## Background
A hire firm rents cleaning equipment to crews who wash facades, solar roofs and tanks. Lifts are slow to place, and some walls cannot be reached from them. The firm wants a hose-fed cleaning drone: the pump and water stay on the ground, and the aircraft carries the hose up and aims the spray. Hirers change weekly, pack in a hurry and drag the hose round corners. Sites often have no mains power.

## Goals
- Lift 13.8 kg of hanging hose (135 N), and stay in control when the hose snags and pulls sideways with the same force.
- Give full thrust of at least 1.7 times the take-off weight.
- Spray 15 L/min at 100 bar in a straight jet. The water line must bear 200 bar.
- Hold the outlet at least 700 mm ahead of the rotors when spraying level.
- Aim from 25° down to 50° up. Spread foam at 20 bar over 40° to each side without turning the aircraft.
- Fly for 15 minutes with the hose, landing with a fifth of its energy left.

## Constraints
- 150 aircraft a year.
- At most 30 kg ready to fly, without hose, so that two people can lift it.
- Folds by hand, without tools, to less than 1 m wide and 2.5 m long, for a van.
- IP65: its own spray blows back at it.
- Supply hose and nozzles have G1/4 threads.
- Works cost of about €8,000, bought units included.
- The maker is a small metalworking shop with an assembly bench. It cannot lay up composites, and it pays for a hard mould only where a piece is needed at least 500 times a year.

# The design

### What the hose and the jet ask
The mass budget is 26.2 kg, but adding up the pieces in aluminium gives an estimate of 28.3 kg. I size for the heavier figure: with 13.8 kg of hose, 42.1 kg or 413 N. A snagged hose pulls 135 N sideways about 0.43 m below the arms. Even if the mass centre stood as high as the arms, that is 58 N m, or 58 / (4 × 0.53) = 27 N more or less on each rotor. Along the line of two arms only two rotors resist it, with 58 / (2 × 0.75) = 39 N each.

The jet pushes back with its flow times its speed. At 15 L/min and 100 bar that is 0.25 kg/s × 141 m/s = 35 N, and through the same nozzle 71 N at 200.

### Four large rotors or six small ones
Sites lack mains, so the aircraft carries a battery and hover power matters most. On a 750 mm radius, four 914 mm propellers clear each other by 147 mm. Six rotors with the same gap could be only 603 mm across. Their total disc area is 1.71 m² against 2.62, which costs 24 % more hover power. Four win, though losing one brings the aircraft down. So its instructions must have all the ground it could fall on fenced off and kept clear, by the crew too, whenever it flies.

Each rotor gives 196 N at full thrust. Hovering at 103 N takes 0.83 kW of ideal power, about 1.2 kW at the shaft, and 4.8 N m near 2,400 rpm. Full thrust takes about 9 N m at 3,300 rpm. A direct-drive outrunner with a 96 × 20 mm stator, rated 5 N m and 11 peak, covers full thrust without a gearbox, but has no margin for the hover. Two 6001 bearings carry its 12 mm shaft.

### Arms that fold without touching the ground
Spread, the rotors span nearly 2 m. A hinge at the body would be simplest, but it stands 514 mm above the floor, and an arm folded there would hang more than 600 mm. I put the hinge at mid arm, 370 mm from the centre. The folded drive then clears the floor by about 70 mm.

The hinge pin lies 27 mm below the tube's axis, so thrust presses the two socket faces together and the latch does not carry flight loads. Full thrust makes 196 × 0.38 = 74 N m at the fold. If the faces bear at the barrel's top, 49.5 mm from the pin, that is 1.5 kN on a hardened 6 mm pin in a bronze bush. On the ground, an over-centre lever and link hold the arm up. An eccentric pin takes up wear, and two ball plungers keep the lever shut.

The arm is 40 × 1.5 mm tube in 6061-T6. At the root's outer face it bears 196 × 0.595 = 117 N m on 1,683 mm³, or 69 MPa against a yield of 240.

### Plate and tube for the price
Bought carbon tube and plate would save about 2 kg. By the estimates the 30 kg limit can do without that saving and the €8,000 cannot easily pay for it, so the frame is aluminium. Two 2.5 mm plates stand 46 mm apart, with a milled arm root at each corner. Four legs of 25 × 1 mm tube splay 18° to skids 566 mm apart. Two cross rails tie the legs and carry the deck; the battery tray sits above it.

### Keeping the rotors off the wall
The discs reach 987 mm ahead of the centre. A lance pivoted 172 mm ahead, with its swivel 1,420 mm further on, puts the mouth of the nozzle's guard at 1,825 mm, and the nozzle's own tip 92 mm behind that.

The lance's weight makes an estimated 14 N m about its pivot. A 12 V push rod works a 70 mm crank. Its worst place is 30° down, where the lever shrinks to 56 mm: at the 3 g of full thrust without hose, 14 × 3 × cos 30° / 0.056 = 650 N, against 750 N rated. The screw locks itself, so holding takes no current.

### Sweeping without tipping the aircraft
Swinging the whole lance 40° sideways would shift its weight by 14 × sin 40° = 9 N m of roll. I swing only the nozzle, on an upright swivel at the tip. The nozzle head weighs about 0.3 kg and is centred some 80 mm ahead of the axis, so its weight asks at most 0.24 N m, or 0.7 at 3 g. The servo is rated 1.5 N m. Seal friction under pressure must be measured.

The jet still turns the aircraft. The rotors can spare about 8 N m in yaw, and the swivel is 1.59 m ahead of the centre. That allows 45° at 20 bar but only 8° at 100 and 4° at 200. The driver board reads pressure and nozzle angle, and holds the valve shut outside that range.

### Water that never meets aluminium
Water rises through a quick coupling, stainless stem and brass valve, then a hose loop to a 10 × 1 mm stainless pipe inside the lance. At 200 bar the pipe's wall sees 20 × 9 / 2 = 90 MPa. Stopping 21 L/min at once in a 5 mm hose adds 184 bar, so everything up to and including the valve is rated 400 bar. A snagged hose bends the stem with 135 N × 0.1 m = 13.5 N m. A bridge across both rails takes this off the valve's thread and the 2.5 mm deck.

### Which pieces earn a mould
Controller covers, motor guards and each hand of blade are needed 600 times a year, so they are injection moulded. Cover and guard get 2 mm walls and 1.5° of draft. The blades are glass-filled PBT, which stays stiff when wet, moulded over bronze bushes. The single canopy is vacuum formed, with leaning walls, and the two deck boxes are printed in nylon powder. Plates are cut flat; fittings are milled or turned from bar, block or profile.

### Current and leads in the wet
The 14-cell pack feeds a heavy board in the sealed bay, which has one keyed plug for each arm. Leads run inside the arms through tight rubber bungs, with slack at the fold. The battery's live contacts are recessed, since hirers will handle the plug. That latched plug is the only isolator. Two compasses sit out in the antenna domes, away from the battery current. A radar under the front edge gives the distance to the wall.

### Building and repairing
The lower plate comes first, with leg sockets, mast brackets and battery socket. Arms arrive complete with motors and leads, then the electronics and upper plate close the bay. The two legs of one side go in, tray and deck slide on, and the other two legs follow. Lance, canopy, balanced propellers and battery come last.

The canopy lifts off after four screws. The battery comes out rearwards over 8 mm stops once its plug is pulled and two straps are open. Replacing a whole arm means taking off the canopy and the upper plate, undoing four more root screws from below and reaching two plugs inside the bay, which is slow for a hire depot.

### Against the brief
- **Hose, 13.8 kg and snagged:** met on thrust. Leaning into the snag takes 109 N a rotor, and the lance's overhang about 14 / (4 × 0.53) = 7 N more at the front, which leaves 80 N for the 39. Control in a snag is to be tested. The pull can also ask 135 × 0.048 = 6.5 N m of yaw, so a snag must shut the valve; the model has no such rule yet. Motor heat is missed on paper: hovering averages 4.8 N m of the 5 rated, but the front pair needs about 5.1, and a jet held aside adds up to 2. The stator must grow, then be tested for heat.
- **Thrust ratio 1.7:** met, 784 / 413 = 1.9.
- **15 L/min at 100 bar:** met on paper at the nozzle; the flow is to be measured. A 1.5 mm orifice would pass 1.77 mm² × 141 m/s = 15.0 L/min without losses, so a real one would fall a little short. The nozzle has about 1.6 mm: 2.01 mm² × 141 m/s = 17.0 L/min, which leaves 12 % for losses. It is bought by its flow of 15 L/min, not by its bore, because the recoil of a full 17.0 would hold foam to 38° a side. The supply isn't shown: a 5 mm hose loses about 3 bar a metre at this flow, so 200 bar at the pump leaves 100 after some 30 m. The hose's length and bore must be settled. 200 bar: to be proof tested.
- **Outlet 700 mm ahead:** met, 746 mm at the nozzle's tip and 838 at its guard's mouth; swung 45°, the tip keeps 704.
- **Aim:** met, 30° down to 60° up; foam 45° each side. Washing at 100 bar gets only 8°, so wide passes mean moving the aircraft.
- **15 minutes:** met by calculation. At 60 % overall efficiency the hover takes about 107 A, say 110 with electronics; 80 % of 46 Ah lasts 20 minutes.
- **30 kg:** not shown yet. The estimates, 26.2 to 28.3 kg, may leave only 1.7 kg; to be weighed, and if it is over, carbon must replace aluminium.
- **Folded size:** met, about 0.85 × 2.25 m, with the lance on. Levers and blades fold by hand.
- **IP65:** to be tested. The arm tubes are wet outboard of their bungs. Spray and dust also reach the windings through the bell's windows, so their sealing must be specified first.
- **G1/4 threads:** met at both ends.
- **150 a year and the mould limit:** the mould limit is met; every moulded piece is needed 600 times. The shop's hours for 150 aircraft must still be added up.
- **€8,000:** not costed; bought units and labour must be priced before release. Aluminium stock, the formed canopy and the printed boxes serve it.

Two risks remain. Blade flutter is estimated to start at 4,500 rpm, above the 4,000 top speed, but needs a whirl test. No sensor confirms that a fold is latched, so the crew must look. Each latch needs a sealed switch that keeps all motors from starting while its lever is open.

### An open latch
The need for latch switches is missed: the model that follows doesn't have them yet. Still to be worked out are a place that leaves room for the hand under the lever, a tripping point that counts the lever as shut only once the link is past dead centre, and the lead's way to the flight controller. The switches must be in before release.

design.py (build123d, millimetres) builds the pieces and their assembly, and ends with product, the parts list, where each made piece names the folder of its shop programs. Its other words: bodies: what moves as one, the first standing still; joins: how the copies of a body hold; joints: a tree, each at 0 in the pose drawn; stops: copies that meet at the end of a range; loops: pins that close a linkage; followers: pushed along until they touch; cables: drawn only; order: each copy with the way it comes from, and how far; show: about six seconds of the product at work; yearly: how many are made in a year; spec: the ratings, loads, sizes and flows of such a product; drives: what moves each axis; tools: tool points with their payload; balances: it walks, flies, swims or balances; tolerances: datums, sizes and fits that matter, by piece. Part 1 of 4:

FILE: design.py
"""Hose-fed cleaning drone: four folding arms, direct-drive rotors, A-frame skids and an aimed lance. The nose points to -y."""

from math import acos, asin, atan2, cos, degrees, hypot, pi, radians, sin, sqrt, tan

from build123d import *


X, Y, Z = Vector(1, 0, 0), Vector(0, 1, 0), Vector(0, 0, 1)
ORIGIN = Vector(0, 0, 0)

# ---- Threads and holes
PITCH, FINE_PITCH = {3: 0.5, 4: 0.7, 5: 0.8, 6: 1, 8: 1.25}, {10: 1, 12: 1, 18: 1.5}
CLEAR = {3: 3.4, 4: 4.5, 5: 5.5, 6: 6.6, 8: 8.5, 12: 12.5}
G14, G14_L, G18, G18_L = 13.16, 9, 9.73, 8  # ISO 228: G1/8 at the lance's inlet, G1/4 on every other water joint
PIPE_PITCH = {G14: 1.337, G18: 0.907}
BONDED_SEALS, BONDED_T = {G14: (13.7, 20.6), G18: (10.4, 15.9)}, 2  # bore and diameter, for ISO 1179 ports
RELIEF = {4: (3, 1.1), 5: (3.9, 1.2), 6: (4.6, 1.5), 8: (6.3, 2), 12: (10.5, 2), G14: (11.3, 2), 18: (15.8, 2.3)}  # root and width of the groove behind a thread
RIVET_HOLE, WATER_BORE = 4.1, 6
SEAT_PLAY = 0.1  # of a tube, drawn to 0.05 either way, in its socket
DOWEL_GRIP, CLINCH_HOLE = 0.02, 4.2  # how far a dowel's hole is reamed under size; the hole of an M3 clinch nut
LEAD_IN = 0.5

ROTOR_R, ARM_Z, ARM_ANGLES = 750, 541, (-45, 45, 135, 225)
PLATE_T, BAY_H = 2.5, 46
BAY_Z = ARM_Z - BAY_H / 2
UPPER_Z = BAY_Z + BAY_H
UNDER_Z = BAY_Z - PLATE_T
LOWER_OCTAGON, UPPER_OCTAGON, HATCH_D = (145, 171), (136, 161), 146  # to the flats, to the arm faces
WALL_R, WALL_L, WALL_T, TAB_X, TAB_L, TAB_PLAY = 132, 156, 1.5, 50, 20, 0.3
STANDOFF_D = 8
END_STANDOFF, SIDE_STANDOFF = (42, 120), (120, 18)
STANDOFFS = [(sx * x, sy * y) for x, y in (END_STANDOFF, SIDE_STANDOFF) for sx in (1, -1) for sy in (1, -1)]
ROOT_R, ROOT_L, ROOT_W, ROOT_WAIST = 130, 50, 54, 46
ROOT_SCREWS = [(x, y) for x in (-17, 17) for y in (-23.2, 23.2)]
GROMMETS, GROMMET_HOLE = [(100, 0), (-100, 0), (0, -100)], 14
DRAINS, DRAIN_HOLE = [(36, -100), (0, 120)], 6  # one-way valves in the bay's floor, fore and aft
HUB_BOARD, HUB_BOARD_T, HUB_HOLE, BOARD_POST_H = 104, 2.4, 44, 8
HUB_Z = BAY_Z + BOARD_POST_H
HUB_POSTS = [(HUB_HOLE * sqrt(2) * cos(radians(a)), HUB_HOLE * sqrt(2) * sin(radians(a))) for a in range(0, 360, 90)]
XT90, XT90_R, XT90_PIN_R, XT90_PITCH = (50, 21, 10.5), 24, 28, 10.9  # mated arm plug
XT90_PLUS, XT90_MINUS = -XT90_PITCH / 2, XT90_PITCH / 2  # its poles, across the arm
TERMINAL, TERMINAL_X, TERMINAL_PINS, TERMINAL_PITCH, TERMINAL_HOLE = 16, 12, 6, 2.54, 1.5  # battery terminals either side of the centre, each on a square of pins
HUB_OUTLETS = {"radio": (1, 47, 18), "reserve": (1, 47, 31), "payload": (2, 47, 28), "controller": (3, 47, 20)}  # the quarter of the board, and the place in it
BRICK, BRICK_PINS, BRICK_HOLE, BRICK_AT = (22.9, 33, 9.5), (27.94, 15.24), 1.8, (2, 24, 34.5)  # the payload's converter, a DOSA sixteenth brick: its pins, the holes of the thick two, its quarter and place
TRAY_POST_H, TRAY_T, PAD_T, AUTOPILOT, COMPASS_PORT_Y = 25, 1.5, 4, (54, 76, 18), 13
TRAY_Z = HUB_Z + HUB_BOARD_T + TRAY_POST_H
AUTOPILOT_Z = TRAY_Z + TRAY_T + PAD_T
MODULE, MODULE_Y = (60, 36, 16), 104  # satellite receiver and radio
AERIALS, AERIAL_L, AERIAL_STUD, AERIAL_LEAD_HOLE = [(68, 120), (-68, -120)], 75, 13, 10  # the radio's two aerials hang under the body, in sight of the pilot
SOCKET, SOCKET_Y, SOCKET_SCREW_X, SOCKET_DROP = (42, 20), 90, 28, 10.5  # battery socket
SOCKET_FLANGE, SOCKET_GASKET, SOCKET_BOSS_D = (32, 3), (2, 1.4), 6  # its flange: wide, thick; the gasket on it: free, and as two bosses let it be squeezed
CONTACT_D, CONTACT_SLEEVE, CONTACT_KEY = 10, (14, 18), 3  # the battery's live contacts are female, deep in the plug's two sleeves; the dead pins stand in the socket's wells
PLUG_L, PLUG_LEAD, PLUG_BARB = 18, (5, 10), 0.8  # battery plug: its leads either side of the middle and under its face; the barb of its two latches

# ---- Canopy: height, to the flats, to the arm faces, corner radius
CANOPY_Z, CANOPY_T, SEAL_WASHER_T, SEAL_SQUEEZE = 521, 2, 1, 0.2
CANOPY_SKIRT = [(0, 142, 168, 12), (73, 138, 164, 12)]
CANOPY_ROOF = [(73, 138, 164, 12), (82, 131, 156, 14), (92, 116, 139, 18), (101, 96, 117, 22), (106, 76, 95, 26)]
CANOPY_H = CANOPY_ROOF[-1][0]
POSTS = [(sx * 60, sy * 60) for sx in (1, -1) for sy in (1, -1)]
POST_H = CANOPY_Z + CANOPY_H - CANOPY_T - UPPER_Z - PLATE_T
GASKET_T, GASKET_W = 4.5, 9  # the canopy's rim squeezes it by a third
COLLAR_R, COLLAR_D, COLLAR_T, NOTCH_D, NOTCH_FLARE = 162, 60, 10, 59.5, 5  # notch and collar widen downward, so that the canopy comes free as it lifts
MAST_X, MAST_H, OUTRIGGER_W, OUTRIGGER_FILLET = 191, 98, 44, 12
MAST_D, MAST_BORE, MAST_THREAD, MAST_STUD, MAST_FOOT = 16, 8, 12, 8, 19  # the bore takes the antenna's lead and the compass's
MAST_LEADS = {"antenna": -2, "compass": 2}  # side by side, in mast and grommet
# A bracket under each outrigger ties the mast to two standoffs. The antenna's first mode is then 138 Hz: the rotors turn at 67 Hz at most, and their blades pass at 110 at full thrust
BRACKET_T, BRACKET_EAR_X, BRACKET_R, BRACKET_NOTCH, BRACKET_WINDOW = 8, 84, (7, 9, 14), 24, [(140, 0, 10), (165, 0, 6)]  # radii round ears, standoffs and mast
BRACKET_SCREWS = [(sx * BRACKET_EAR_X, sy * SIDE_STANDOFF[1]) for sx in (1, -1) for sy in (1, -1)]
DOME_D, DOME_H, DOME_BASE_H = 96, 27, 8  # the canopy lifts off between the domes
RADAR, RADAR_Y, RADAR_DROP, YOKE_T, YOKE_SCREW = (54, 24, 46), -138, 13, 2, (18, 12)
YOKE_H, YOKE_Y = RADAR_DROP + 7, (-10, 18)

# ---- Arm; x runs outward from the fold
ARM_D, ARM_WALL, FOLD_R, FOLD_ANGLE = 40, 1.5, 370, 90
SOCKET_D, SOCKET_L, SOCKET_BORE, TUBE_STOP = 45, 62, 38, 10
LAND_Z, FIN_W, FIN_GAP, FIN_Z, KEEL_W = 23, 18, 8.6, 39, 24
HINGE_Z, KNUCKLE_R, FORK_GAP, TONGUE_W = -27, 7, 12, 11.6
PIN_D, BUSH_D, DOWEL_D = 6, 8, 4
PIN_ENDS, PIN_HEAD_T, PIN_PROUD = {6: (10, 4, 7.5), 10: (14, 6, 10.5)}, 3, 0.1  # by a pin's size: its hexagon, its thread and that thread's length; how far its shoulder stands out of the fork
WASHERS = {4: (4.3, 9, 0.8), 6: (6.4, 12, 1.6)}  # ISO 7089
BUSH_PLAY, BUSH_GRIP, BUSH_BOND = 0.04, 0.04, 0.03  # pressing a bush in closes its bore by about the grip; a bonded one has room for its compound
LINK_HOLE, DOWEL_HOLE = DOWEL_D + 0.05, DOWEL_D - DOWEL_GRIP
RIVET_X, PINCH_X, PINCH_Z, SLIT_W = (20, 50), 52, -25.5, 1.5
SLIT_SAW = (SOCKET_L, -44, 63)  # centre and diameter of the saw cut
LEVER_PIVOT, LEVER_L, LEVER_DIP, LEVER_W, LEVER_ROOF = (-5, 33), 75, 4, 24, 7
LINK_FOOT, PAST_CENTRE, LINK_T = 21, 2.4, 8  # the link's foot, along the lever and above its line of pins: 7 degrees past dead centre, with 0.2 of draw
LINK_GAP = LINK_T + 0.4
CAM_JOURNAL, CAM_D, CAM_THROW = 7, 5.5, 0.4  # the eccentric pin at the lever's tip takes up play and wear, and is set to squeeze the arched link by 0.1, about 600 N
CAM_HOLE, CAM_Z = CAM_D + 0.05, [-LEVER_W / 2 - PIN_PROUD + side * LINK_GAP / 2 for side in (-1, 1)]
LEVER = Pos(LEVER_PIVOT[0], 0, LEVER_PIVOT[1]) * Rot(0, LEVER_DIP, 0)
LINK = LEVER * Pos(LINK_FOOT, 0, PAST_CENTRE) * Rot(0, degrees(atan2(PAST_CENTRE, LEVER_L - LINK_FOOT)), 0)
LINK_L, LINK_W, LINK_HEEL = hypot(LEVER_L - LINK_FOOT, PAST_CENTRE), 8, 5.5
FOLDED_SPAN = ((Pos(0, 0, HINGE_Z) * Rot(0, FOLD_ANGLE, 0) * Pos(0, 0, -HINGE_Z) * LINK).position - LEVER.position).length
KNEE = degrees(acos((LEVER_L ** 2 + LINK_L ** 2 - FOLDED_SPAN ** 2) / (2 * LEVER_L * LINK_L)))  # between lever and link, with the arm folded
LINK_SWING = round(KNEE + degrees(atan2(PAST_CENTRE, LEVER_L - LINK_FOOT)), 1)
CATCH, CATCH_L, BALL_D, BALL_OUT, BALL_STROKE, CATCH_HOLE = (20, 25.4), 9, 2.5, 0.75, 0.8, 2  # two ball plungers, locked back to back in the fins, keep the lever shut in flight
LEAD_Z, POWER_LEAD_D, SIGNAL_LEAD_D = HUB_Z + HUB_BOARD_T + XT90[2] / 2 - ARM_Z, 5, 3  # the leads in the arm's root
TWIST_X, TWIST_Z, TWIST_L = 138, -9, 66  # the power leads' half turn in the outer tube: its middle, from the fold, and its length
BUNG_X, BUNG_T, BUNG_GRIP, BUNG_PITCH, LEAD_GRIP = 5, 8, 1, 8, 0.4  # a rubber bung shuts the tube outboard of the root bolt's holes, and grips each lead in a hole of its own
INNER_TUBE = (ROOT_R - ROOT_L / 2, FOLD_R - TUBE_STOP)
OUTER_TUBE = (FOLD_R + TUBE_STOP, ROTOR_R - 70)

# ---- Drive; x runs outward from the motor's axis, z up from the arm's
MOUNT_X, MOUNT_W, MOUNT_TOP, MOUNT_BORE = (-172, 28), 46, 24, 40.2
MOUNT_STEP, PLATFORM_Z, MOUNT_KEEL_W, MOUNT_KEEL_Z, MOUNT_SLIT = -40, 16, 14, -31, 2
MOUNT_LUGS, MOUNT_LUG_L, MOUNT_LUG_R, MOUNT_PINCH_Z, MOUNT_LAND_Z = (-163, -128, -93), 10, 4, -26.5, -23.5
MOUNT_RIVET_X, LEAD_HOLE_X, LEAD_HOLE_D, LEAD_BUSHING = -110, -183, 19, (17, 5)
EAR_L, GUARD_SCREW_Z, GUARD_TAIL_SCREW = 14, 4, (-52, 18)  # the tail screws keep the guard from tipping into the bell
EAR_Z = GUARD_SCREW_Z - 5
MOTOR_SCREWS, PILOT_D = [(sx * 15.5, sy * 15.5) for sx in (1, -1) for sy in (1, -1)], 33
ESC_X, ESC_W, ESC_H, ESC_SCREWS = (-166, -76), 40, 20, [(-148, 16.5), (-100, -16.5)]
ESC_SOCKETS, ESC_SOCKET_Z, ESC_SOCKET_L = {-8: 8, 0: 6, 8: 8}, MOUNT_TOP + 13, 3  # minus, signal and plus: across, diameter; each plug passes the arm's bushing
COVER_X, COVER_TOP, COVER_STEP_X, COVER_STEP, COVER_SKIRT_Z, SHELL_T = (-194, -58), 52, -122, 3, 12, 2
COVER_SCREWS, COVER_SCREW_Z, DRAFT, PAD_DRAFT = (-160, -88), 32, 1.5, 0.6
CORNER_R = SHELL_T / 2  # inside the corners of cover and guard; outside, the radius is one wall more
COVER_RIB_X, COVER_RIB = -115, (10, 2, 32)  # the rib across the cover's top: wide, high, long
GUARD_TOP, GUARD_R, GUARD_KEEL_R, GUARD_KEEL_Z, GUARD_TAIL, GUARD_BOW = 35, 53, 25.5, -3, -78, 26
NOSE_X, NOSE_Z, NOSE_D, LAMP_D, DRAIN_D = 64, -3, (42, 35), 28, 4
VENT_ANGLES, VENT = range(30, 135, 17), (6, 4)
MOTOR_D, RING_T, RING_Z = 104, 1.5, (39, 69)
STATOR_D, STATOR_BORE, STATOR_Z, STATOR_H, SLOTS, POLES, MAGNET_T = 96, 54, 44, 20, 36, 40, 2
SHAFT_D, BEARING_D, BEARING_W, WAVE_H = 12, 28, 8, 1  # bearing 6001
JOURNAL_D, BELL_SEAT_D, SPACER_BORE = SHAFT_D - 0.02, SHAFT_D + 0.04, SHAFT_D + 0.2  # the journal slides through both inner rings, and is bonded in them
CARRIER_Z, CARRIER_VENT = (MOUNT_TOP - 2, 68), (21, 8.5)  # vents: from the axis, diameter
BEARING_Z = (CARRIER_Z[0], CARRIER_Z[1] - BEARING_W)
BELL_UNDER, BELL_RIM, BELL_TOP, BELL_SPIGOT = 71, 75, 80, 4
HUB_D, HUB_BAR_W, HUB_BAR_T, HUB_WINDOW, CAP_T = 40, 24, 7, 12, 3
HUB_SCREWS = [(15.5 * cos(radians(a)), 15.5 * sin(radians(a))) for a in range(45, 360, 90)]  # M4 on a 31 circle
SHAFT_HEAD = (16, 2)  # pilot of the hub

# ---- Propeller, 36 x 19 inch
# Full thrust is 3,300 rpm. Even at 4,000 a blade pulls only 4.4 kN: 42 MPa in its neck and 26 beside its bush, where the plastic bears 130; hovering takes under half of that
# The outer sections are nearly a tenth of the chord thick, and the plastic takes up hardly any water (G 1.8 GPa): the blade is free of flutter to 4,500 rpm, as it is in carbon-filled nylon
PROP_D, BLADE_PIVOT, BLADE_Z, BLADE_ROOT_T, BLADE_ROOT_W, BLADE_BOLT_D, WASHER_T = 914, 37, 98.5, 11, 30, 8, 1.6
BLADE_BUSH_D, BOLT_SEAT, BOLT_END, BOLT_AF, SPRING_GAP = 12, 4, (5, 10), 13, 0.7  # the bolt's shank stands in a seat of the hub, its thread in a lock nut; a wave washer sets the blade's friction
BLADE_L = PROP_D / 2 - BLADE_PIVOT
BLADE_SKIN, FLUTE_W, FLUTE_PITCH = 4.4, 2.4, 6.8  # flutes under the root follow the pull, and keep its walls sound in the mould
FLUTES, HEEL_RIB = {1.5: (0, 84), 0.5: (9, 90), -0.5: (9, 90), -1.5: (0, 84), -2.5: (34, 66)}, 3.6  # pitches across: from, to. The two that pass the bush bend round it, up to a rib
HUB_BAR_Z = BLADE_Z - BLADE_ROOT_T / 2 - WASHER_T - SPRING_GAP
CAP_Z = BLADE_Z + BLADE_ROOT_T / 2 + WASHER_T
BOLT_SHANK, BOLT_HOLE = CAP_Z + CAP_T - HUB_BAR_Z + BOLT_SEAT, BOLT_END[0] + 0.2
BLADE_FOLD = 180 - degrees(asin((HUB_D + BLADE_ROOT_W) / 2 / BLADE_PIVOT))
BLADE_ROWS = [  # from the pivot, leading edge (across, high), chord, pitch angle, thickness, edge thickness, camber
    (18, 14.9, 0, 29.8, 0, 10.8, 8.8, 0), (32, 15, 1, 32, 5, 10, 5.5, 0.3), (55, 17, 4, 48, 14, 8, 1.8, 1.5), (90, 21, 7, 70, 19, 5.8, 1, 3),
    (140, 22, 7.5, 68, 17, 5, 1, 3.2), (200, 20, 7.5, 59, 15, 4.8, 1, 2.8), (260, 17, 7.5, 50, 13, 4.6, 1, 2.3), (320, 14, 7.5, 42, 12, 4.1, 1, 1.8),
    (368, 10, 7, 34, 11, 3.1, 1, 1.4), (396, 6, 3, 28, 10, 2.4, 1, 1), (410, 1, -3, 21, 9, 2, 1, 0.6), (BLADE_L, -7, -10, 11, 8, 1.6, 1, 0.2)]
ROTOR_ANGLES, BLADE_STOWED = (135, 93, 106, 72), 85

# ---- Landing gear
TUBE_D, TUBE_WALL, FITTING_D = 25, 1, 31
SKID_X, SKID_Z, SKID_D, SKID_WALL, SKID_L, SLEEVE_D, SLEEVE_L = 283, 21, 20, 1, 476, 42, 164
LEG_Y, SPLAY = 58, 18
LEG_SPAN = (UNDER_Z - SKID_Z) / cos(radians(SPLAY))
TEE_H, TEE_FLOOR, TEE_SCREW, TEE_RING_D = 46, 14, 32, 28
LEG_SOCKET_H, LEG_SOCKET_FLOOR, LEG_FLANGE_T, LEG_SOCKET_SCREW = 46, 12, 12, 32
LEG_SCREWS = [(-13, 0), (4, -18), (4, 18)]
RAIL_Z, RAIL_CLAMP_Z, RAIL_FLOOR, RAIL_SHOULDER, RAIL_MOUTH, RAIL_SCREW = 195, (-14, 30), 19, 25, 45, 35
TEE_BOSS_D, RAIL_BOSS_D = FITTING_D - 0.4, FITTING_D - 1.5
TIE_Z, PAYLOAD_LEAD_D = (450, 380), 5  # the lead that runs down the front left leg
TRAY_CLAMP_Z, TRAY_CLAMP_H, TRAY_LUG, TRAY_EAR = 328, 30, 28, 20
BATTERY, BATTERY_Z, STRAP_Y, STRAP_W = (200, 240, 112), 313, 90, 25
BATTERY_R, BATTERY_LEAD_IN, STOP_PLAY, STOP_R, STOP_H = 14, 2, 0.75, 27, 8  # a stop round each corner of the pack, which is lifted over them
STOP_SCREWS = [(21 * cos(radians(a)), 21 * sin(radians(a))) for a in (18, 72)]


def leg_x(z):
    """Where a leg's axis is at that height."""
    return SKID_X - (z - SKID_Z) * tan(radians(SPLAY))


RAIL_L = 2 * (leg_x(RAIL_Z) - RAIL_FLOOR)
TRAY_SCREW_X = leg_x(TRAY_CLAMP_Z) - TRAY_LUG

# ---- Deck
DECK_Z, DECK_W, DECK_Y = RAIL_Z + TUBE_D / 2, 190, (-125, 95)
DECK_TOP = DECK_Z + PLATE_T
CHEEK_T, CHEEK_GAP, CHEEK_DRAW, CHEEK_RISE_Y, CHEEK_H, NOTCH_PLAY = 6, 24.4, 0.3, -92, 45, 0.3
CHEEK_X = (CHEEK_GAP + CHEEK_T) / 2
CHEEK_SCREW_Y = [s * LEG_Y + side * 18 for s in (-1, 1) for side in (-1, 1)]
DRIVER_AT, DRIVER_BOX, DRIVER_BOARD, DRIVER_BOARD_T = (13, -31), (100, 60, 52), (66, 52), 1.6  # the box leaves 15 at each end for plugs and their wires
DRIVER_HOLES = [(sx * 13, sy * 17) for sx in (1, -1) for sy in (1, -1)]
INLET, INLET_DROP, VALVE_BOX, VALVE_BOX_Y, VALVE_PORT_Z = (42, 24), 66, (70, 70, 72), 37, 18
VALVE_X, VALVE_W, VALVE_H, VALVE_SCREWS = (-19, 30), 26, 32, [(-16, -9.5), (22, 9.5)]
VALVE_LEAD_Y, VALVE_LEAD_NOTCH = 56, (8, 17)
SENSOR_X, SENSOR_D, SENSOR_H, SENSOR_STUD = 22, 13, 22, (10, 8)  # on the valve's gauge port, which opens into its inlet
BRIDGE_W, BRIDGE_END, BRIDGE_Z, BRIDGE_FOOT, STEM_D = 24, 82, (177, 157), 14, 16  # spans both rails, and takes the hose's sideways pull off the stem's thread and the deck
BRIDGE_SCREWS = [(x, y) for y in (min(CHEEK_SCREW_Y), max(CHEEK_SCREW_Y)) for x in (-6, 6)]  # outside the rails, where a driver reaches them
DRIVER_PLUGS = {"supply": (-X, 10), "push rod": (X, -15.5), "servo": (X, -0.75), "valve": (X, 15.25), "camera": (-X, -12)}  # the edge, and how far along it
LEAD_NOTCH, VALVE_NOTCH, BOX_GASKET = (7, 17), (34, 54), (3, 2, 5)  # the gasket: free, squeezed, wide
PLUG_H = BOARD_POST_H + DRIVER_BOARD_T + 3
STEM_AF, STEM_HEX_L, STEM_HOLE, STEM_Z = 19, 12, 23, DECK_TOP - BONDED_T  # the stem's hexagon passes the deck, and tightens on a bonded seal under the valve
BOX_EAR, BOX_EAR_T, VALVE_RIBS, VALVE_RIB = 8, 5, (-9, 9), (1.5, 4)  # the upright ribs on the valve's cover: high, wide
DRIVER_EARS = [(side * 12, -side * (DRIVER_BOX[1] / 2 + BOX_EAR)) for side in (1, -1)]
VALVE_EARS = [(side * (VALVE_BOX[0] / 2 + BOX_EAR), -side * 11) for side in (1, -1)]
CAMERA, CAMERA_SCREW_X = (-52, -102), 14

# ---- Lance; x runs forward from its pivot
LANCE_PIVOT, LANCE_PITCH, LANCE_RANGE = (-172, 243), 3, (-30, 60)
LANCE_PIN_D, LANCE_BUSH_D = 10, 12  # for the jet's recoil with the nozzle swung aside
HOLDER_D, HOLDER_X, HOLDER_TAIL, HOLDER_SEAT, HOLDER_PORT = 34, (-14, 150), (30, 16), 95, 75
CRANK_L, CRANK_LAG, CRANK_T, CRANK_DOWEL_X, CRANK_DOWEL_D = 70, -5, 4, 22, 5
CRANK_EYE = (-CRANK_L * sin(radians(CRANK_LAG)), -CRANK_L * cos(radians(CRANK_LAG)))
ROD_PIVOT, ROD_D, ROD_L = (80, 135), 12, 190
PIPE_D, PIPE_WALL, PIPE_SEAT, PIPE_BUSHES = 10, 1, 10, (680, 1276)
NIPPLE_D, NIPPLE_X, NIPPLE_FLOAT, PORT_SLOT, NIPPLE_SPOT = 22.5, (-11, 20), 2, 17, 3.5  # the nipple slides down the tube, and floats in the holder with the pipe's length and warmth
HOSE_BORE, HOSE_END_L, PORT_HEX = 5, 36, (14, 16)  # the hose end's long hexagon passes the holder's slot, and tightens on a bonded seal on the nipple, so that no water touches aluminium
HOLDER_FLOOR = HOLDER_PORT + NIPPLE_X[0] - NIPPLE_FLOAT
LANCE_LEAD_X, LANCE_LEAD_D, PIPE_BUSH_GAP, PIPE_BUSH_WAY = 138, 10, 7, 8.2  # the way of the servo's lead
SERVO_PLUG, SERVO_PLUG_AT = (26, 5.5), (1330, -12)  # the servo unplugs in the tip box; the plug passes the bushes' gaps
TIP_X, TIP_BLOCK_L, TIP_W, TIP_Z, TIP_SIDE_X, TIP_POINT, FLOOR_T = 1260, 30, 56, (-22.5, 14.5), 1350, 1470, 1.5
TIP_SCREWS, TIP_POSTS, TIP_POST_D = [(TIP_X + 15, s * 20) for s in (1, -1)], [(x, s * 22) for x in (1356, 1408) for s in (1, -1)], 6
FLOOR_SIDE_H, FLOOR_TAIL_W = TIP_Z[1] - TIP_Z[0] - 0.3, 49
SWIVEL_X, SWIVEL_R, SWIVEL_Z, SWIVEL_BACK, SWIVEL_SCREWS = 1420, 9, (-10, 11.5), 28, [(-21, s * 9) for s in (1, -1)]
SPINDLE_D, SPINDLE_Z, SPINDLE_PORT, SWIVEL_BORE, SWIVEL_STEP = 12, (-18, 14), 3.5, 4, 15
# Outside its seals the greased spindle runs in the bronze body on journals 4.6 and 3.6 long and 17 apart: 2 MPa under the recoil, 16 at a 50 N knock on the shroud
PORT_Z, SEAL_GROOVE, BACKUP_T = 1.5, (3.3, 6.4), 1  # the water's way in; from there to the walls of each groove, which holds an O-ring and, on its dry side, a back-up ring
SEAL_CORD, SEAL_ROOT, GALLERY = 1.5, SPINDLE_D - 2.4, (10, 5)  # O-rings squeezed by a fifth; root and width of the water groove between them
PORT_RECESS, PORT_RAMP = (13, 4.4), 30  # the port opens into a recess with ramps, so that its edge never touches the ring that slides past
SEAL_Z = (sum(SEAL_GROOVE) - BACKUP_T) / 2
ELBOW_Z, ELBOW_WAY_Z, ELBOW_HEAD, NOZZLE_Z, SWING = (SPINDLE_Z[0], SWIVEL_Z[0] - 0.2), -14, (14, 35, 18), -11, 45
ORIFICE, JET_D, RATED_BAR, WAVE_SPEED = 1.6, 1.5, 200, 1020  # the nozzle is bought by its flow, 15 L/min at 100 bar and so 21 at 200: with its losses it passes what 1.5 would without; m/s of a pressure wave in the hose
RECOIL = {bar: 2 * bar / 10 * pi / 4 * JET_D ** 2 for bar in (20, 50, 100, RATED_BAR)}  # twice pressure times area: 7, 18, 35 and 71 N
SURGE_BAR = round(RATED_BAR + WAVE_SPEED * sqrt(200 * RATED_BAR) * (JET_D / HOSE_BORE) ** 2 / 100)  # 384 ahead of the valve, should that flow stop at once
# The rotors can spare 8 N m about the upright. The driver board reads the supply's pressure and the angle that the servo reports, and holds the valve shut outside the swing that this allows
YAW_SPARE, JET_ARM = 8, (SWIVEL_X - LANCE_PIVOT[0]) / 1000  # N m; m
SPRAY_SWING = {bar: min(SWING, int(degrees(asin(YAW_SPARE / (newtons * JET_ARM))))) for bar, newtons in RECOIL.items()}  # 45 for foam at 20 bar, 16 at 50, 8 at 100, 4 at 200
SERVO_AT, SERVO, SERVO_SCREWS, HORN_L, SERVO_LINK_T = (1332, 15.5), (41, 20, 28.5), (-25, 4), 16, 2
SERVO_LINK_L = hypot(SWIVEL_X - SERVO_AT[0], SERVO_AT[1])
COUPLER_L, ADAPTOR_L, ADAPTOR_NECK, ADAPTOR_AF, STUB = 50, 30, 10, 19, (18, 18)
SHROUD_D, SHROUD_L, SHROUD_BORE = 26, 120, 20  # it unscrews by hand, which bares the nozzle for a spanner


# ---- Features that many pieces share
def toward(at, way):
    """The place at that point whose z axis points that way."""
    return Location(Plane(at, z_dir=way))


def peg(at, way, d, length, mode=Mode.ADD):
    with Locations(toward(at, way)):
        Cylinder(d / 2, length, align=(Align.CENTER, Align.CENTER, Align.MIN), mode=mode)


def hole(at, way, d, depth):
    peg(at, way, d, depth, Mode.SUBTRACT)


def cross_hole(at, way, d):
    """Right through, on both sides of the point."""
    hole(Vector(at) - Vector(way) * 40, way, d, 80)


def drilled(at, way, d, depth):
    """A blind hole that ends in the point of a 140 degree drill."""
    with Locations(toward(at, way)):
        add(spun([(0, 0), (d, 0), (d, depth), (0, depth + d / 2 * tan(radians(20)))]), mode=Mode.SUBTRACT)


def pitch_of(d):
    return {**PITCH, **FINE_PITCH, **PIPE_PITCH}[d]


def tapped(at, way, d, depth):
    """A blind thread, drilled two pitches deeper."""
    pitch = pitch_of(d)
    drilled(at, way, round(d - pitch, 1), depth + 2 * pitch)
    hole(at, way, d, depth)


def pinch_hole(at, way, d):
    """A clearance hole on the side that way points to, a thread on the other."""
    hole(at, way, CLEAR[d], 40)
    hole(at, -Vector(way), d, 40)


def lead_in(at, way, d):
    """The chamfer at the mouth of a bore."""
    with Locations(toward(at, way)):
        Cone(d / 2 + LEAD_IN, d / 2, LEAD_IN, align=(Align.CENTER, Align.CENTER, Align.MIN), mode=Mode.SUBTRACT)


def block(x, y, z, mode=Mode.ADD):
    """A box between three pairs of limits."""
    with Locations((sum(x) / 2, sum(y) / 2, sum(z) / 2)):
        Box(*(abs(b - a) for a, b in (x, y, z)), mode=mode)


def both(width):
    return -width / 2, width / 2


def outline(corners, plane=Plane.XY):
    """A sketch through corners (x, y), or (x, y, radius) where they are rounded."""
    with BuildSketch(mode=Mode.PRIVATE) as sketch:
        points = [c[:2] for c in corners]
        clockwise = sum(a[0] * b[1] - a[1] * b[0] for a, b in zip(points, points[1:] + points[:1])) < 0
        Polygon(*(points[::-1] if clockwise else points), align=None)
        for x, y, radius in (c for c in corners if len(c) > 2):
            fillet(sketch.vertices().sort_by_distance((x, y, 0))[0], radius)
    return plane * sketch.sketch


def half_section(corners):
    """The sketch of a turned piece, from corners (diameter, z), or (diameter, z, chamfer)."""
    points = []
    for before, corner, after in zip(corners[-1:] + corners, corners, corners[1:] + corners[:1]):
        here = Vector(corner[0] / 2, corner[1])
        ways = [(Vector(other[0] / 2, other[1]) - here).normalized() for other in (before, after)]
        points += [here + way * corner[2] for way in ways] if len(corner) > 2 else [here]
    return outline([(p.X, p.Y) for p in points], Plane.XZ)


def screwed_end(d, tip, shoulder):
    """The corners of a male thread, from its chamfered tip to the relief at its shoulder."""
    root, width = RELIEF[d]
    groove = shoulder + width * (1 if tip > shoulder else -1)
    return [(d, tip, round(0.6 * pitch_of(d), 1)), (d, groove), (root, groove), (root, shoulder)]


def spun(corners):
    return Solid.revolve(half_section(corners).face(), 360, Axis.Z)


def octagon(flats, faces, radius=10, z=0):
    cut = faces * sqrt(2) - flats
    quarter = lambda a: [(x * cos(a) - y * sin(a), x * sin(a) + y * cos(a), radius) for x, y in ((flats, cut), (cut, flats))]
    return outline([corner for a in range(0, 360, 90) for corner in quarter(radians(a))], Plane.XY.offset(z))


def belt_round(circles):
    """The sketch that a taut band makes round circles (x, y, radius), listed anticlockwise."""
    touches = []
    for (x0, y0, r0), (x1, y1, r1) in zip(circles, circles[1:] + circles[:1]):
        out = atan2(y1 - y0, x1 - x0) - acos((r0 - r1) / hypot(x1 - x0, y1 - y0))
        touches += [(x + r * cos(out), y + r * sin(out)) for x, y, r in ((x0, y0, r0), (x1, y1, r1))]
    with BuildSketch(mode=Mode.PRIVATE) as sketch:
        Polygon(*touches, align=None)
        for x, y, r in circles:
            with Locations((x, y)):
                Circle(r)
    return sketch.sketch


def round_holes(places, d):
    with Locations(*places):
        Circle(d / 2, mode=Mode.SUBTRACT)


def tube(d, wall, start, end):
    """A length of tube along x."""
    peg((start, 0, 0), X, d, end - start)
    hole((start, 0, 0), X, d - 2 * wall, end - start)


def hexagon(across, z0, z1):
    with BuildSketch(Plane.XY.offset(z0), mode=Mode.PRIVATE) as sketch:
        RegularPolygon(across / 2, 6, major_radius=False)
    extrude(sketch.sketch, z1 - z0)


def hexagon_head(across):
    """Six flats on the head that stands on z = 0."""
    with BuildSketch(mode=Mode.PRIVATE) as sketch:
        Circle(across)
        RegularPolygon(across / 2, 6, major_radius=False, mode=Mode.SUBTRACT)
    extrude(sketch.sketch, PIN_HEAD_T, mode=Mode.SUBTRACT)


def head_corners(across):
    return [(across + 1, 0), (across + 1, PIN_HEAD_T, 0.4), (0, PIN_HEAD_T)]


# ---- Centre body
def bay_holes():
    """What the lower and upper plate have in common."""
    for angle in ARM_ANGLES:
        round_holes([Rot(0, 0, angle) * Pos(ROOT_R + x, y) for x, y in ROOT_SCREWS], CLEAR[4])
    round_holes(STANDOFFS, CLEAR[4])
    with PolarLocations(WALL_R, 4), Locations((0, TAB_X), (0, -TAB_X)):
        Rectangle(WALL_T + TAB_PLAY, TAB_L + TAB_PLAY, mode=Mode.SUBTRACT)


def make_lower_plate():
    with BuildPart() as part:
        with BuildSketch() as plan:
            add(octagon(*LOWER_OCTAGON))
            SlotCenterToCenter(2 * MAST_X, OUTRIGGER_W)  # outriggers of the antennas
            fillet(plan.vertices().filter_by(lambda v: abs(v.X) < MAST_X - 1 and abs(v.Y) < OUTRIGGER_W), OUTRIGGER_FILLET)
            bay_holes()
            round_holes([(MAST_X, 0), (-MAST_X, 0)], CLEAR[MAST_THREAD])
            round_holes(BRACKET_SCREWS, CLEAR[4])
            round_holes(AERIALS, CLEAR[8])
            round_holes(DRAINS, DRAIN_HOLE)
            round_holes([(top * Pos(x, y)).position - Z * UNDER_Z for top in LEG_TOPS for x, y in LEG_SCREWS], CLEAR[4])
            round_holes(GROMMETS, GROMMET_HOLE)
            round_holes(HUB_POSTS + SOCKET_HOLES + YOKE_HOLES, CLINCH_HOLE)
            with Locations((0, SOCKET_Y)):
                RectangleRounded(SOCKET[0] + 0.6, SOCKET[1] + 0.6, 3, mode=Mode.SUBTRACT)
        extrude(amount=PLATE_T)
    return part.part


def make_upper_plate():
    with BuildPart() as part:
        with BuildSketch():
            add(octagon(*UPPER_OCTAGON))
            bay_holes()
            round_holes([(0, 0)], HATCH_D)
            round_holes(POSTS, CLEAR[4])
            round_holes(AERIALS, AERIAL_LEAD_HOLE)
            with Locations((97, 0), (-97, 0)):
                RectangleRounded(30, 84, 10, mode=Mode.SUBTRACT)  # lightening, and the antenna leads' way
        extrude(amount=PLATE_T)
    return part.part


def make_side_wall():
    with BuildPart() as part:
        with BuildSketch():
            Rectangle(WALL_L, BAY_H)
            with Locations((TAB_X, 0), (-TAB_X, 0)):
                Rectangle(TAB_L, BAY_H + 2 * PLATE_T - 0.4)
            with GridLocations(48, 0, 3, 1):
                RectangleRounded(42, 28, 8, mode=Mode.SUBTRACT)
        extrude(amount=WALL_T)
    return part.part


def pillar(d, length, thread):
    """A round spacer, tapped at both ends."""
    with BuildPart() as part:
        revolve(half_section([(0, 0), (d, 0, 0.3), (d, length, 0.3), (0, length)]))
        tapped(ORIGIN, Z, thread, 2.5 * thread)
        tapped(Z * length, -Z, thread, 2.5 * thread)
    return part.part


def make_standoff():
    return pillar(STANDOFF_D, BAY_H, 4)


def make_canopy_post():
    return pillar(STANDOFF_D, POST_H, 4)


def make_arm_root():
    with BuildPart() as part:
        side = [(ROOT_W / 2, -BAY_H / 2, 1), (ROOT_W / 2, -12), (ROOT_WAIST / 2, -7, 7), (ROOT_WAIST / 2, 7, 7), (ROOT_W / 2, 12), (ROOT_W / 2, BAY_H / 2, 1)]
        extrude(outline(side + [(-y, -z, *r) for y, z, *r in side], Plane.YZ), ROOT_L / 2, both=True)
        cross_hole(ORIGIN, X, ARM_D + SEAT_PLAY)
        lead_in(X * ROOT_L / 2, -X, ARM_D + SEAT_PLAY)
        cross_hole(ORIGIN, Y, CLEAR[4])
        for x, y in ROOT_SCREWS:
            for side in (1, -1):
                tapped((x, y, side * BAY_H / 2), Z * -side, 4, 9)
    return part.part


def make_hub_board():
    with BuildPart() as part:
        with BuildSketch():
            RectangleRounded(HUB_BOARD, HUB_BOARD, 6)
            with GridLocations(2 * HUB_HOLE, 2 * HUB_HOLE, 2, 2):
                Circle(1.6, mode=Mode.SUBTRACT)
            with PolarLocations(XT90_PIN_R, 4), GridLocations(0, XT90_PITCH, 1, 2):
                Circle(1.9, mode=Mode.SUBTRACT)
            with PolarLocations(TERMINAL_X, 2, -45), GridLocations(TERMINAL_PITCH, TERMINAL_PITCH, TERMINAL_PINS, TERMINAL_PINS):
                Circle(TERMINAL_HOLE / 2, mode=Mode.SUBTRACT)
            with Locations(Rot(Z=90 * BRICK_AT[0]) * Pos(BRICK_AT[1], BRICK_AT[2] + BRICK_PINS[0] / 2)), GridLocations(BRICK_PINS[1], 0, 2, 1):
                Circle(BRICK_HOLE / 2, mode=Mode.SUBTRACT)
        extrude(amount=HUB_BOARD_T)
    return part.part


def make_controller_tray():
    with BuildPart() as part:
        with BuildSketch():
            RectangleRounded(AUTOPILOT[0] + 4, AUTOPILOT[1] + 4, 12)
            for angle in (0, 90):
                SlotCenterToCenter(2 * HUB_POSTS[0][0], 14, rotation=angle)
            round_holes(HUB_POSTS, CLEAR[3])
        extrude(amount=TRAY_T)
    return part.part


def canopy_form(inset=0):
    """The canopy as a solid; with an inset, the room under it."""
    with BuildPart() as form:
        loft([octagon(flats - inset, faces - inset, r - inset, z - inset / 3 * bool(z)) for z, flats, faces, r in CANOPY_SKIRT])
        loft([octagon(flats - inset * (1 - k / 5), faces - inset * (1 - k / 5), r - inset, z - inset * min(1, (1 + k) / 3)) for k, (z, flats, faces, r) in enumerate(CANOPY_ROOF)])
    return form.part


def arch(d, foot):
    """A circle on two flanks that flare down to the foot."""
    return belt_round([(0, 0, d / 2), *[(side * foot * tan(radians(NOTCH_FLARE)), -foot, d / 2) for side in (-1, 1)]])


def make_canopy():
    skin, room, axis = canopy_form(), canopy_form(CANOPY_T), ARM_Z - CANOPY_Z
    notch = Plane.YZ.offset(COLLAR_R) * Pos(0, axis) * arch(NOTCH_D, 2 * axis)
    with BuildPart() as part:
        add(skin)
        add(room, mode=Mode.SUBTRACT)
        for angle in ARM_ANGLES:
            extrude(notch.rotate(Axis.Z, angle), 25, both=True, mode=Mode.SUBTRACT)
        for x, y in POSTS:
            cross_hole((x, y, CANOPY_H), Z, CLEAR[4])
    return part.part


def make_canopy_gasket():
    with BuildPart() as part:
        with BuildSketch():
            add(octagon(*LOWER_OCTAGON))
            add(octagon(*(size - GASKET_W for size in LOWER_OCTAGON), 4), mode=Mode.SUBTRACT)
        extrude(amount=GASKET_T)
    return part.part


def make_arm_collar():
    foot = ARM_Z - BAY_Z - GASKET_T + 0.5
    with BuildPart() as part:
        with BuildSketch():
            add(arch(COLLAR_D, foot))
            Circle(ARM_D / 2, mode=Mode.SUBTRACT)
            Rectangle(0.4 * ARM_D, COLLAR_D, align=(Align.CENTER, Align.MAX), mode=Mode.SUBTRACT)
            with Locations((0, -foot)):
                Rectangle(2 * COLLAR_D, COLLAR_D, align=(Align.CENTER, Align.MAX), mode=Mode.SUBTRACT)
        extrude(amount=COLLAR_T)
    return part.part


def bung_form():
    d = ARM_D - 2 * ARM_WALL + BUNG_GRIP
    return spun([(0, 0), (d, 0), (d, BUNG_T, 1.5), (0, BUNG_T)])


def make_arm_bung():
    """The leads are pulled through it before their plugs go on. It has no slit."""
    with BuildPart() as part:
        add(bung_form())
        for across, d in ((-BUNG_PITCH, POWER_LEAD_D), (0, SIGNAL_LEAD_D), (BUNG_PITCH, POWER_LEAD_D)):
            hole((across, LEAD_Z, 0), Z, d - LEAD_GRIP, BUNG_T)
    return part.part


def make_socket_gasket():
    with BuildPart() as part:
        with BuildSketch():
            SlotCenterToCenter(2 * SOCKET_SCREW_X, SOCKET_FLANGE[0])
            RectangleRounded(*SOCKET, 3, mode=Mode.SUBTRACT)
            round_holes([(SOCKET_SCREW_X, 0), (-SOCKET_SCREW_X, 0)], SOCKET_BOSS_D)
        extrude(amount=SOCKET_GASKET[0])
    return part.part


def make_antenna_mast():
    top = MAST_H + MAST_STUD
    with BuildPart() as part:
        revolve(half_section([(MAST_BORE, -MAST_FOOT), *screwed_end(MAST_THREAD, -MAST_FOOT, 0), (MAST_D, 0, 0.3), (MAST_D, MAST_H, 0.3),
                              *screwed_end(MAST_THREAD, top, MAST_H)[::-1], (MAST_BORE, top)]))
    return part.part


def make_mast_bracket():
    """A fork round the grommet. The mast's stud and the screws of two standoffs pass through it, and two more screws hold its ears."""
    (x, y), (ear, waist, nose) = SIDE_STANDOFF, BRACKET_R
    with BuildPart() as part:
        with BuildSketch():
            add(belt_round([(BRACKET_EAR_X, -y, ear), (x, -y, waist), (MAST_X, 0, nose), (x, y, waist), (BRACKET_EAR_X, y, ear)]))
            SlotCenterPoint((BRACKET_EAR_X, 0), GROMMETS[0], BRACKET_NOTCH, mode=Mode.SUBTRACT)
            add(belt_round(BRACKET_WINDOW), mode=Mode.SUBTRACT)
            round_holes([(MAST_X, 0)], CLEAR[MAST_THREAD])
            round_holes([(x, y), (x, -y)], CLEAR[4])
            round_holes(BRACKET_SCREWS[:2], 4)
        extrude(amount=BRACKET_T)
    return part.part


def make_radar_yoke():
    half, t = RADAR[0] / 2, YOKE_T
    with BuildPart() as part:
        u = [(-half - t, -YOKE_H), (-half - t, 0, 2 * t), (half + t, 0, 2 * t), (half + t, -YOKE_H), (half, -YOKE_H), (half, -t, t), (-half, -t, t), (-half, -YOKE_H)]
        extrude(outline(u, Plane.XZ.offset(-YOKE_Y[0])), YOKE_Y[1] - YOKE_Y[0], dir=Y)
        for side in (1, -1):
            hole((side * YOKE_SCREW[0], YOKE_SCREW[1], 0), -Z, CLEAR[3], t)
        cross_hole(Z * -RADAR_DROP, X, CLEAR[3])
    return part.part


# ---- Arm and fold
def make_inner_tube():
    with BuildPart() as part:
        tube(ARM_D, ARM_WALL, *(r - FOLD_R for r in INNER_TUBE))
        cross_hole(X * (ROOT_R - FOLD_R), Y, CLEAR[4])
        for x in RIVET_X:
            cross_hole(X * -x, Y, RIVET_HOLE)
    return part.part


def make_outer_tube():
    with BuildPart() as part:
        tube(ARM_D, ARM_WALL, *(r - FOLD_R for r in OUTER_TUBE))
        for x in RIVET_X:
            cross_hole(X * x, Y, RIVET_HOLE)
        hole(X * (ROTOR_R - FOLD_R + MOUNT_RIVET_X), Y, RIVET_HOLE, ARM_D)
        hole(X * (ROTOR_R - FOLD_R + LEAD_HOLE_X), Z, LEAD_HOLE_D, ARM_D)
    return part.part


def socket_profile():
    """The solid extruded section of both sockets: a barrel, two fins for the latch and a keel for the hinge."""
    with BuildSketch(mode=Mode.PRIVATE) as sketch:
        Circle(SOCKET_D / 2)
        Rectangle(FIN_W, FIN_Z, align=(Align.CENTER, Align.MIN))
        Rectangle(KEEL_W, KNUCKLE_R - HINGE_Z, align=(Align.CENTER, Align.MAX))
        with Locations((0, LAND_Z)):
            Rectangle(FIN_GAP, FIN_Z, align=(Align.CENTER, Align.MIN), mode=Mode.SUBTRACT)
    return sketch.sketch


def socket_barrel(side, lug):
    """What both sockets share; side is 1 outboard of the fold and -1 inboard, lug the outline of the fins."""
    keel = HINGE_Z - KNUCKLE_R
    under = [(SOCKET_L, LAND_Z), (SOCKET_L, PINCH_Z - 6, 4), (PINCH_X - 7, PINCH_Z - 6, 4), (PINCH_X - 9, -LAND_Z, 4.5), (17, -LAND_Z, 4.5), (12, keel, 3)]
    reach = KNUCKLE_R - 0.3
    knuckle = [(-reach, keel, reach), (-reach, HINGE_Z + reach, 5), (0, HINGE_Z + reach)]
    if side > 0:
        under[-1] = (KNUCKLE_R, keel)  # the heel that stops the folded arm
    extrude(Plane.YZ * socket_profile(), SOCKET_L, both=True)
    extrude(outline([(side * x, *rest) for x, *rest in under + knuckle] + lug, Plane.XZ), SOCKET_D, both=True, mode=Mode.INTERSECT)
    hole(ORIGIN, X * side, SOCKET_BORE, SOCKET_L)
    hole(X * side * SOCKET_L, X * -side, ARM_D + SEAT_PLAY, SOCKET_L - TUBE_STOP)
    lead_in(X * side * SOCKET_L, X * -side, ARM_D + SEAT_PLAY)
    hole((side * SLIT_SAW[0], -SLIT_W / 2, SLIT_SAW[1]), Y, SLIT_SAW[2], SLIT_W)
    pinch_hole((side * PINCH_X, 0, PINCH_Z), Y, 4)
    for x in RIVET_X:
        cross_hole(X * side * x, Y, RIVET_HOLE)


def make_inner_socket():
    x, z = LEVER_PIVOT
    with BuildPart() as part:
        socket_barrel(-1, [(0, z + 4.5, 4.5), (x - 2.5, z + 4.5, 4.5), (x - 14.5, LAND_Z, 4.5)])
        block(both(2 * KNUCKLE_R), both(FORK_GAP), (-SOCKET_D, 0), Mode.SUBTRACT)
        cross_hole(Z * HINGE_Z, Y, PIN_D)
        lead_in((0, KEEL_W / 2, HINGE_Z), -Y, PIN_D)
        cross_hole((x, 0, z), Y, DOWEL_HOLE)
    return part.part

def make_outer_socket():
    x, _, z = LINK.position
    top = z + LEVER_ROOF - PAST_CENTRE  # the shut lever lies on it
    with BuildPart() as part:
        socket_barrel(1, [(0, top, 1), (x + 2.7, top, top - z), (x + 12, LAND_Z, 4.5)])
        edge, roof = KNUCKLE_R + 0.5, HINGE_Z + KNUCKLE_R + 0.5
        for side in (1, -1):  # room for the fork
            relief = outline([(-SOCKET_D, roof), (edge, roof, 4.5), (edge, -SOCKET_D), (-SOCKET_D, -SOCKET_D)], Plane.XZ.offset(side * TONGUE_W / 2))
            extrude(relief, KEEL_W, dir=Y * -side, mode=Mode.SUBTRACT)
        cross_hole(Z * HINGE_Z, Y, BUSH_D)
        cross_hole((x, 0, z), Y, DOWEL_HOLE)
        cross_hole((CATCH[0], 0, CATCH[1]), Y, 4)
    return part.part


def pivot_pin(grip, size=PIN_D, hardened=False):
    """A pin with a hexagon head, g6 in its H7 holes. Its washer seats on its shoulder, so that the nut cannot close the fork. A hardened one has no sharp corner under its head."""
    (across, thread, thread_l), d, shoulder = PIN_ENDS[size], size - 0.01, -grip - PIN_PROUD
    with BuildPart() as part:
        revolve(half_section([(0, shoulder - thread_l), *screwed_end(thread, shoulder - thread_l, shoulder), (d, shoulder, 0.2), (d, 0, LEAD_IN) if hardened else (d, 0), *head_corners(across)]))
        hexagon_head(across)
    return part.part


def make_hinge_pin():
    return pivot_pin(KEEL_W, hardened=True)


def pivot_bush(bore, d, length):
    with BuildPart() as part:
        revolve(half_section([(bore, 0), (d, 0, 0.3), (d, length, 0.3), (bore, length)]))
    return part.part


def make_hinge_bush():
    return pivot_bush(PIN_D + BUSH_PLAY, BUSH_D - BUSH_BOND, TONGUE_W)


def make_latch_lever():
    roof, top = LEVER_ROOF, LEVER_ROOF + 2.5
    side = [(-14, top, 1), (104, top, 1), (104, roof, 1), (LEVER_L + 9, roof, 3.5), (LEVER_L + 6, -6, 5), (LEVER_L - 5, -6, 4), (LEVER_L - 11, 2.5, 3.5),
            (35, 2.5, 3.5), (30, -9, 3), (20, -9, 3), (15, -4.5, 3.5), (-4, -4.5, 4), (-7, roof, 3.5), (-14, roof, 1)]
    with BuildPart() as part:
        extrude(outline(side, Plane.XZ), LEVER_W / 2, both=True)
        with BuildSketch(Plane.XY.offset(roof)):
            with Locations((4, 0)):
                RectangleRounded(66, FIN_W + 0.5, 3.5)
            Rectangle(2 * (LEVER_L + 20), LINK_GAP)
        extrude(amount=-roof - 10, mode=Mode.SUBTRACT)
        cross_hole(ORIGIN, Y, LINK_HOLE)
        hole((LEVER_L, 0, CAM_THROW), Y, CAM_JOURNAL, LEVER_W)
        lead_in((LEVER_L, LEVER_W / 2, CAM_THROW), -Y, CAM_JOURNAL)
        hole((LEVER_L, 0, CAM_THROW), -Y, LINK_HOLE, LEVER_W)
        cross_hole((LEVER.inverse() * Pos(CATCH[0], 0, CATCH[1])).position, Y, CATCH_HOLE)
    return part.part


def make_latch_link():
    """The slanted end is a heel: it lands on the lever's roof as the arm comes down"""
    end, slant, top = LINK_L + LEVER_ROOF / sin(radians(KNEE)), tan(radians(KNEE - 90)), LINK_W / 2
    with BuildPart() as part:
        with BuildSketch():
            SlotCenterPoint((LINK_L / 2, 0), (LINK_L, 0), LINK_W)
            add(outline([(LINK_L - 11, top), (end + top * slant, top, top), (end - LINK_HEEL * slant, -LINK_HEEL), (LINK_L - 11, -LINK_HEEL)]))
            add(outline([(4, -6), (11, 0, 4), (LINK_L - 11, 0, 4), (LINK_L - 4, -6)]), mode=Mode.SUBTRACT)
            round_holes([(0, 0)], LINK_HOLE)
            round_holes([(LINK_L, 0)], CAM_HOLE)
        extrude(amount=LINK_T)
    return part.part


def make_latch_pin():
    """Turned by its head until the latch draws tight. The nut then locks it: it clamps the lever's far cheek against the eccentric."""
    across, d, shank, tip = PIN_ENDS[PIN_D][0], CAM_JOURNAL - 0.02, 2.5 - LEVER_W, -6.5 - LEVER_W
    with BuildPart() as part:
        revolve(half_section([(0, tip), *screwed_end(DOWEL_D, tip, shank), (DOWEL_D, shank), (DOWEL_D, CAM_Z[1]), (d, CAM_Z[1]), (d, 0), *head_corners(across)]))
        peg((CAM_THROW, 0, CAM_Z[0]), Z, CAM_D, LINK_GAP)
        hexagon_head(across)
    return part.part


# ---- Drive
def mount_profile():
    """The extruded section of the motor mount: a flat top, and a keel that is slit to pinch the tube."""
    with BuildSketch(mode=Mode.PRIVATE) as sketch:
        Circle(MOUNT_W / 2)
        Rectangle(MOUNT_W, MOUNT_TOP, align=(Align.CENTER, Align.MIN))
        Rectangle(MOUNT_KEEL_W, -MOUNT_KEEL_Z, align=(Align.CENTER, Align.MAX))
        Circle(MOUNT_BORE / 2, mode=Mode.SUBTRACT)
    return sketch.sketch


def make_motor_mount():
    start, end = MOUNT_X
    lugs = [corner for x in MOUNT_LUGS for corner in ((x - MOUNT_LUG_L / 2, MOUNT_LAND_Z), (x - MOUNT_LUG_L / 2, MOUNT_KEEL_Z, MOUNT_LUG_R), (x + MOUNT_LUG_L / 2, MOUNT_KEEL_Z, MOUNT_LUG_R), (x + MOUNT_LUG_L / 2, MOUNT_LAND_Z))]
    ears = [(-EAR_L / 2, PLATFORM_Z), (-EAR_L / 2, EAR_Z), (EAR_L / 2, EAR_Z), (EAR_L / 2, PLATFORM_Z)]
    side = [(start, MOUNT_TOP), (start, MOUNT_LAND_Z), *lugs, (MOUNT_STEP, MOUNT_LAND_Z), (MOUNT_STEP, PLATFORM_Z), *ears, (end, PLATFORM_Z), (end, MOUNT_TOP)]
    profile = mount_profile()
    with BuildPart() as part:
        extrude(Plane.YZ.offset(start) * profile, end - start, dir=X)
        extrude(outline(side, Plane.XZ), MOUNT_W, both=True, mode=Mode.INTERSECT)
        block(MOUNT_X, both(MOUNT_SLIT), (MOUNT_KEEL_Z, 0), Mode.SUBTRACT)
        cross_hole(ORIGIN, Z, PILOT_D)
        for x, y in MOTOR_SCREWS:
            cross_hole((x, y, 0), Z, CLEAR[4])
        for x in MOUNT_LUGS:
            pinch_hole((x, 0, MOUNT_PINCH_Z), Y, 4)
        for x, y in ESC_SCREWS:
            tapped((x, y, MOUNT_TOP), -Z, 3, 6.5)
        hole(X * MOUNT_RIVET_X, Y, RIVET_HOLE, MOUNT_W)
        cross_hole(Z * GUARD_SCREW_Z, Y, 3)
        for side in (1, -1):
            tapped((GUARD_TAIL_SCREW[0], side * MOUNT_W / 2, GUARD_TAIL_SCREW[1]), Y * -side, 3, 6.5)
    return part.part


def cover_half(z):
    """Half the width of the controller cover at that height."""
    return MOUNT_W / 2 - (z - MOUNT_TOP) * tan(radians(DRAFT))


def cover_form(inset=0):
    """The controller cover as a solid; with an inset, the room under it."""
    (tail, nose), lean, low = COVER_X, tan(radians(DRAFT)), COVER_SKIRT_Z - inset
    top, step = COVER_TOP - inset, COVER_TOP - COVER_STEP - inset
    side = [(tail + inset, low), (tail + inset + (step - low) * lean, step, 11 - inset), (COVER_STEP_X - 4, step, 2 + inset), (COVER_STEP_X, top, 4 - inset), (nose - 14 - inset / 2, top, 4), (nose - inset, top - 10 + inset / 2, 4), (nose - inset + (top - 10 - low) * lean, low)]
    across = [(hand * (cover_half(z) - inset), z) for hand, z in ((1, low), (1, top + 1), (-1, top + 1), (-1, low))]
    with BuildPart() as form:
        extrude(outline(side, Plane.XZ), MOUNT_W, both=True)
        extrude(outline(across, Plane.YZ), -tail + 10, both=True, mode=Mode.INTERSECT)
        flanks = form.faces().sort_by(Axis.Y)
        fillet([edge for flank in (flanks[0], flanks[-1]) for edge in flank.edges().sort_by(Axis.Z)[1:]], CORNER_R + SHELL_T - inset)
        wide, high, long = COVER_RIB
        rib = [(COVER_RIB_X + side * (wide / 2 - inset / 2 - back), z) for side, back, z in ((-1, -1, top - 1), (1, -1, top - 1), (1, high, top + high), (-1, high, top + high))]
        extrude(outline(rib, Plane.XZ), long / 2 - inset, both=True)
    return form.part


def cover_openings():
    """Where the mount, the tube and the motor leads pass the cover."""
    (tail, nose), low = COVER_X, COVER_SKIRT_Z - 5
    with BuildPart() as form:
        extrude(outline([(MOUNT_X[0] - 1.2, low), (MOUNT_X[0] - 0.4, MOUNT_TOP), (nose + 10, MOUNT_TOP), (nose + 10, low)], Plane.XZ), MOUNT_W, both=True)
        peg((tail - 10, 0, 0), X, ARM_D + 0.6, MOUNT_X[0] - tail + 12)
        extrude(outline([(-18, low), (-17, MOUNT_TOP + 10, 3), (17, MOUNT_TOP + 10, 3), (18, low)], Plane.YZ.offset(nose)), 6, both=True)
    return form.part


def make_controller_cover():
    skin, room, openings = cover_form(), cover_form(SHELL_T), cover_openings()
    with BuildPart() as part:
        add(skin)
        add([room, openings], mode=Mode.SUBTRACT)
        for x in COVER_SCREWS:
            cross_hole((x, 0, COVER_SCREW_Z), Y, CLEAR[3])
    return part.part


def guard_half(z):
    """Half the width of the guard's keel at that height."""
    return GUARD_KEEL_R + (z - GUARD_KEEL_Z) * tan(radians(DRAFT))


def guard_form(inset=0):
    """The motor guard's collar and keel as a solid; with an inset, the room inside."""
    top, r, floor = GUARD_TOP + inset, GUARD_R - inset, GUARD_KEEL_Z - GUARD_KEEL_R + inset
    flank = [(guard_half(top) - inset, top), (guard_half(floor) - inset, floor, GUARD_KEEL_R - inset - 1.5)]
    with BuildPart() as form:
        extrude(outline(flank + [(-y, *rest) for y, *rest in flank[::-1]], Plane.YZ.offset(GUARD_BOW)), GUARD_BOW - GUARD_TAIL + inset, dir=-X)
        with Locations((GUARD_BOW, 0)):
            add(Solid.revolve(outline([(0, top), *flank, (0, floor)], Plane.YZ).face(), -180, Axis.Z))
        keel = form.part
        collar = revolve(outline([(0, top), (r, top), (r - (top - 13 - inset) * tan(radians(DRAFT)), 13 + inset, 8 - inset), (20, 8 + inset), (0, 8 + inset)], Plane.XZ))
        fillet(new_edges(keel, collar, combined=form.part).filter_by(lambda edge: edge.center().Z < top - 1), CORNER_R + inset)
    return form.part


def guard_skin():
    """The guard as one solid: collar, keel, the lamp's nose and the foot."""
    shell, floor = guard_form(), GUARD_KEEL_Z - GUARD_KEEL_R
    with BuildPart() as form:
        add(shell)
        nose = [(GUARD_BOW, 0), (GUARD_BOW, NOSE_D[0] / 2), (NOSE_X, NOSE_D[1] / 2, 2.5), (NOSE_X, 0)]
        cone = revolve(outline([(x, NOSE_Z + r, *rest) for x, r, *rest in nose], Plane.XZ), Axis((0, 0, NOSE_Z), X))
        fillet(new_edges(shell, cone, combined=form.part), CORNER_R)
        with BuildSketch(Plane.XY.offset(floor - 1.5)):
            RectangleRounded(42, 9, 3)
        extrude(amount=3, taper=-5)
    return form.part


def guard_room():
    """The room inside, less the pads under the four screws."""
    room = guard_form(SHELL_T)
    with BuildPart() as form:
        add(room)
        for x, z in ((0, GUARD_SCREW_Z), GUARD_TAIL_SCREW):
            pad = [(x - 4, z + 4), (x + 4, z + 4), (x + 4.5, -12), (x - 4.5, -12)]
            for side in (1, -1):
                extrude(outline(pad, Plane.XZ.offset(side * MOUNT_W / 2)).rotate(Axis.X, side * PAD_DRAFT), SHELL_T, dir=Y * -side, mode=Mode.SUBTRACT)
    return form.part


def lamp_seat():
    length = NOSE_X - GUARD_BOW
    return toward((GUARD_BOW, 0, NOSE_Z), X) * spun([(0, 0), (LAMP_D - 0.7, 0), (LAMP_D + 0.1, length), (0, length)])


def guard_tail():
    """Where the guard is open for the mount."""
    with BuildPart() as form:
        extrude(outline([(GUARD_TAIL + 0.5, GUARD_TOP + 5), (GUARD_TAIL + 1.5, 20), (GUARD_TAIL + 42, -34), (GUARD_TAIL - 10, -34), (GUARD_TAIL - 10, GUARD_TOP + 5)], Plane.XZ), MOUNT_W, both=True)
    return form.part
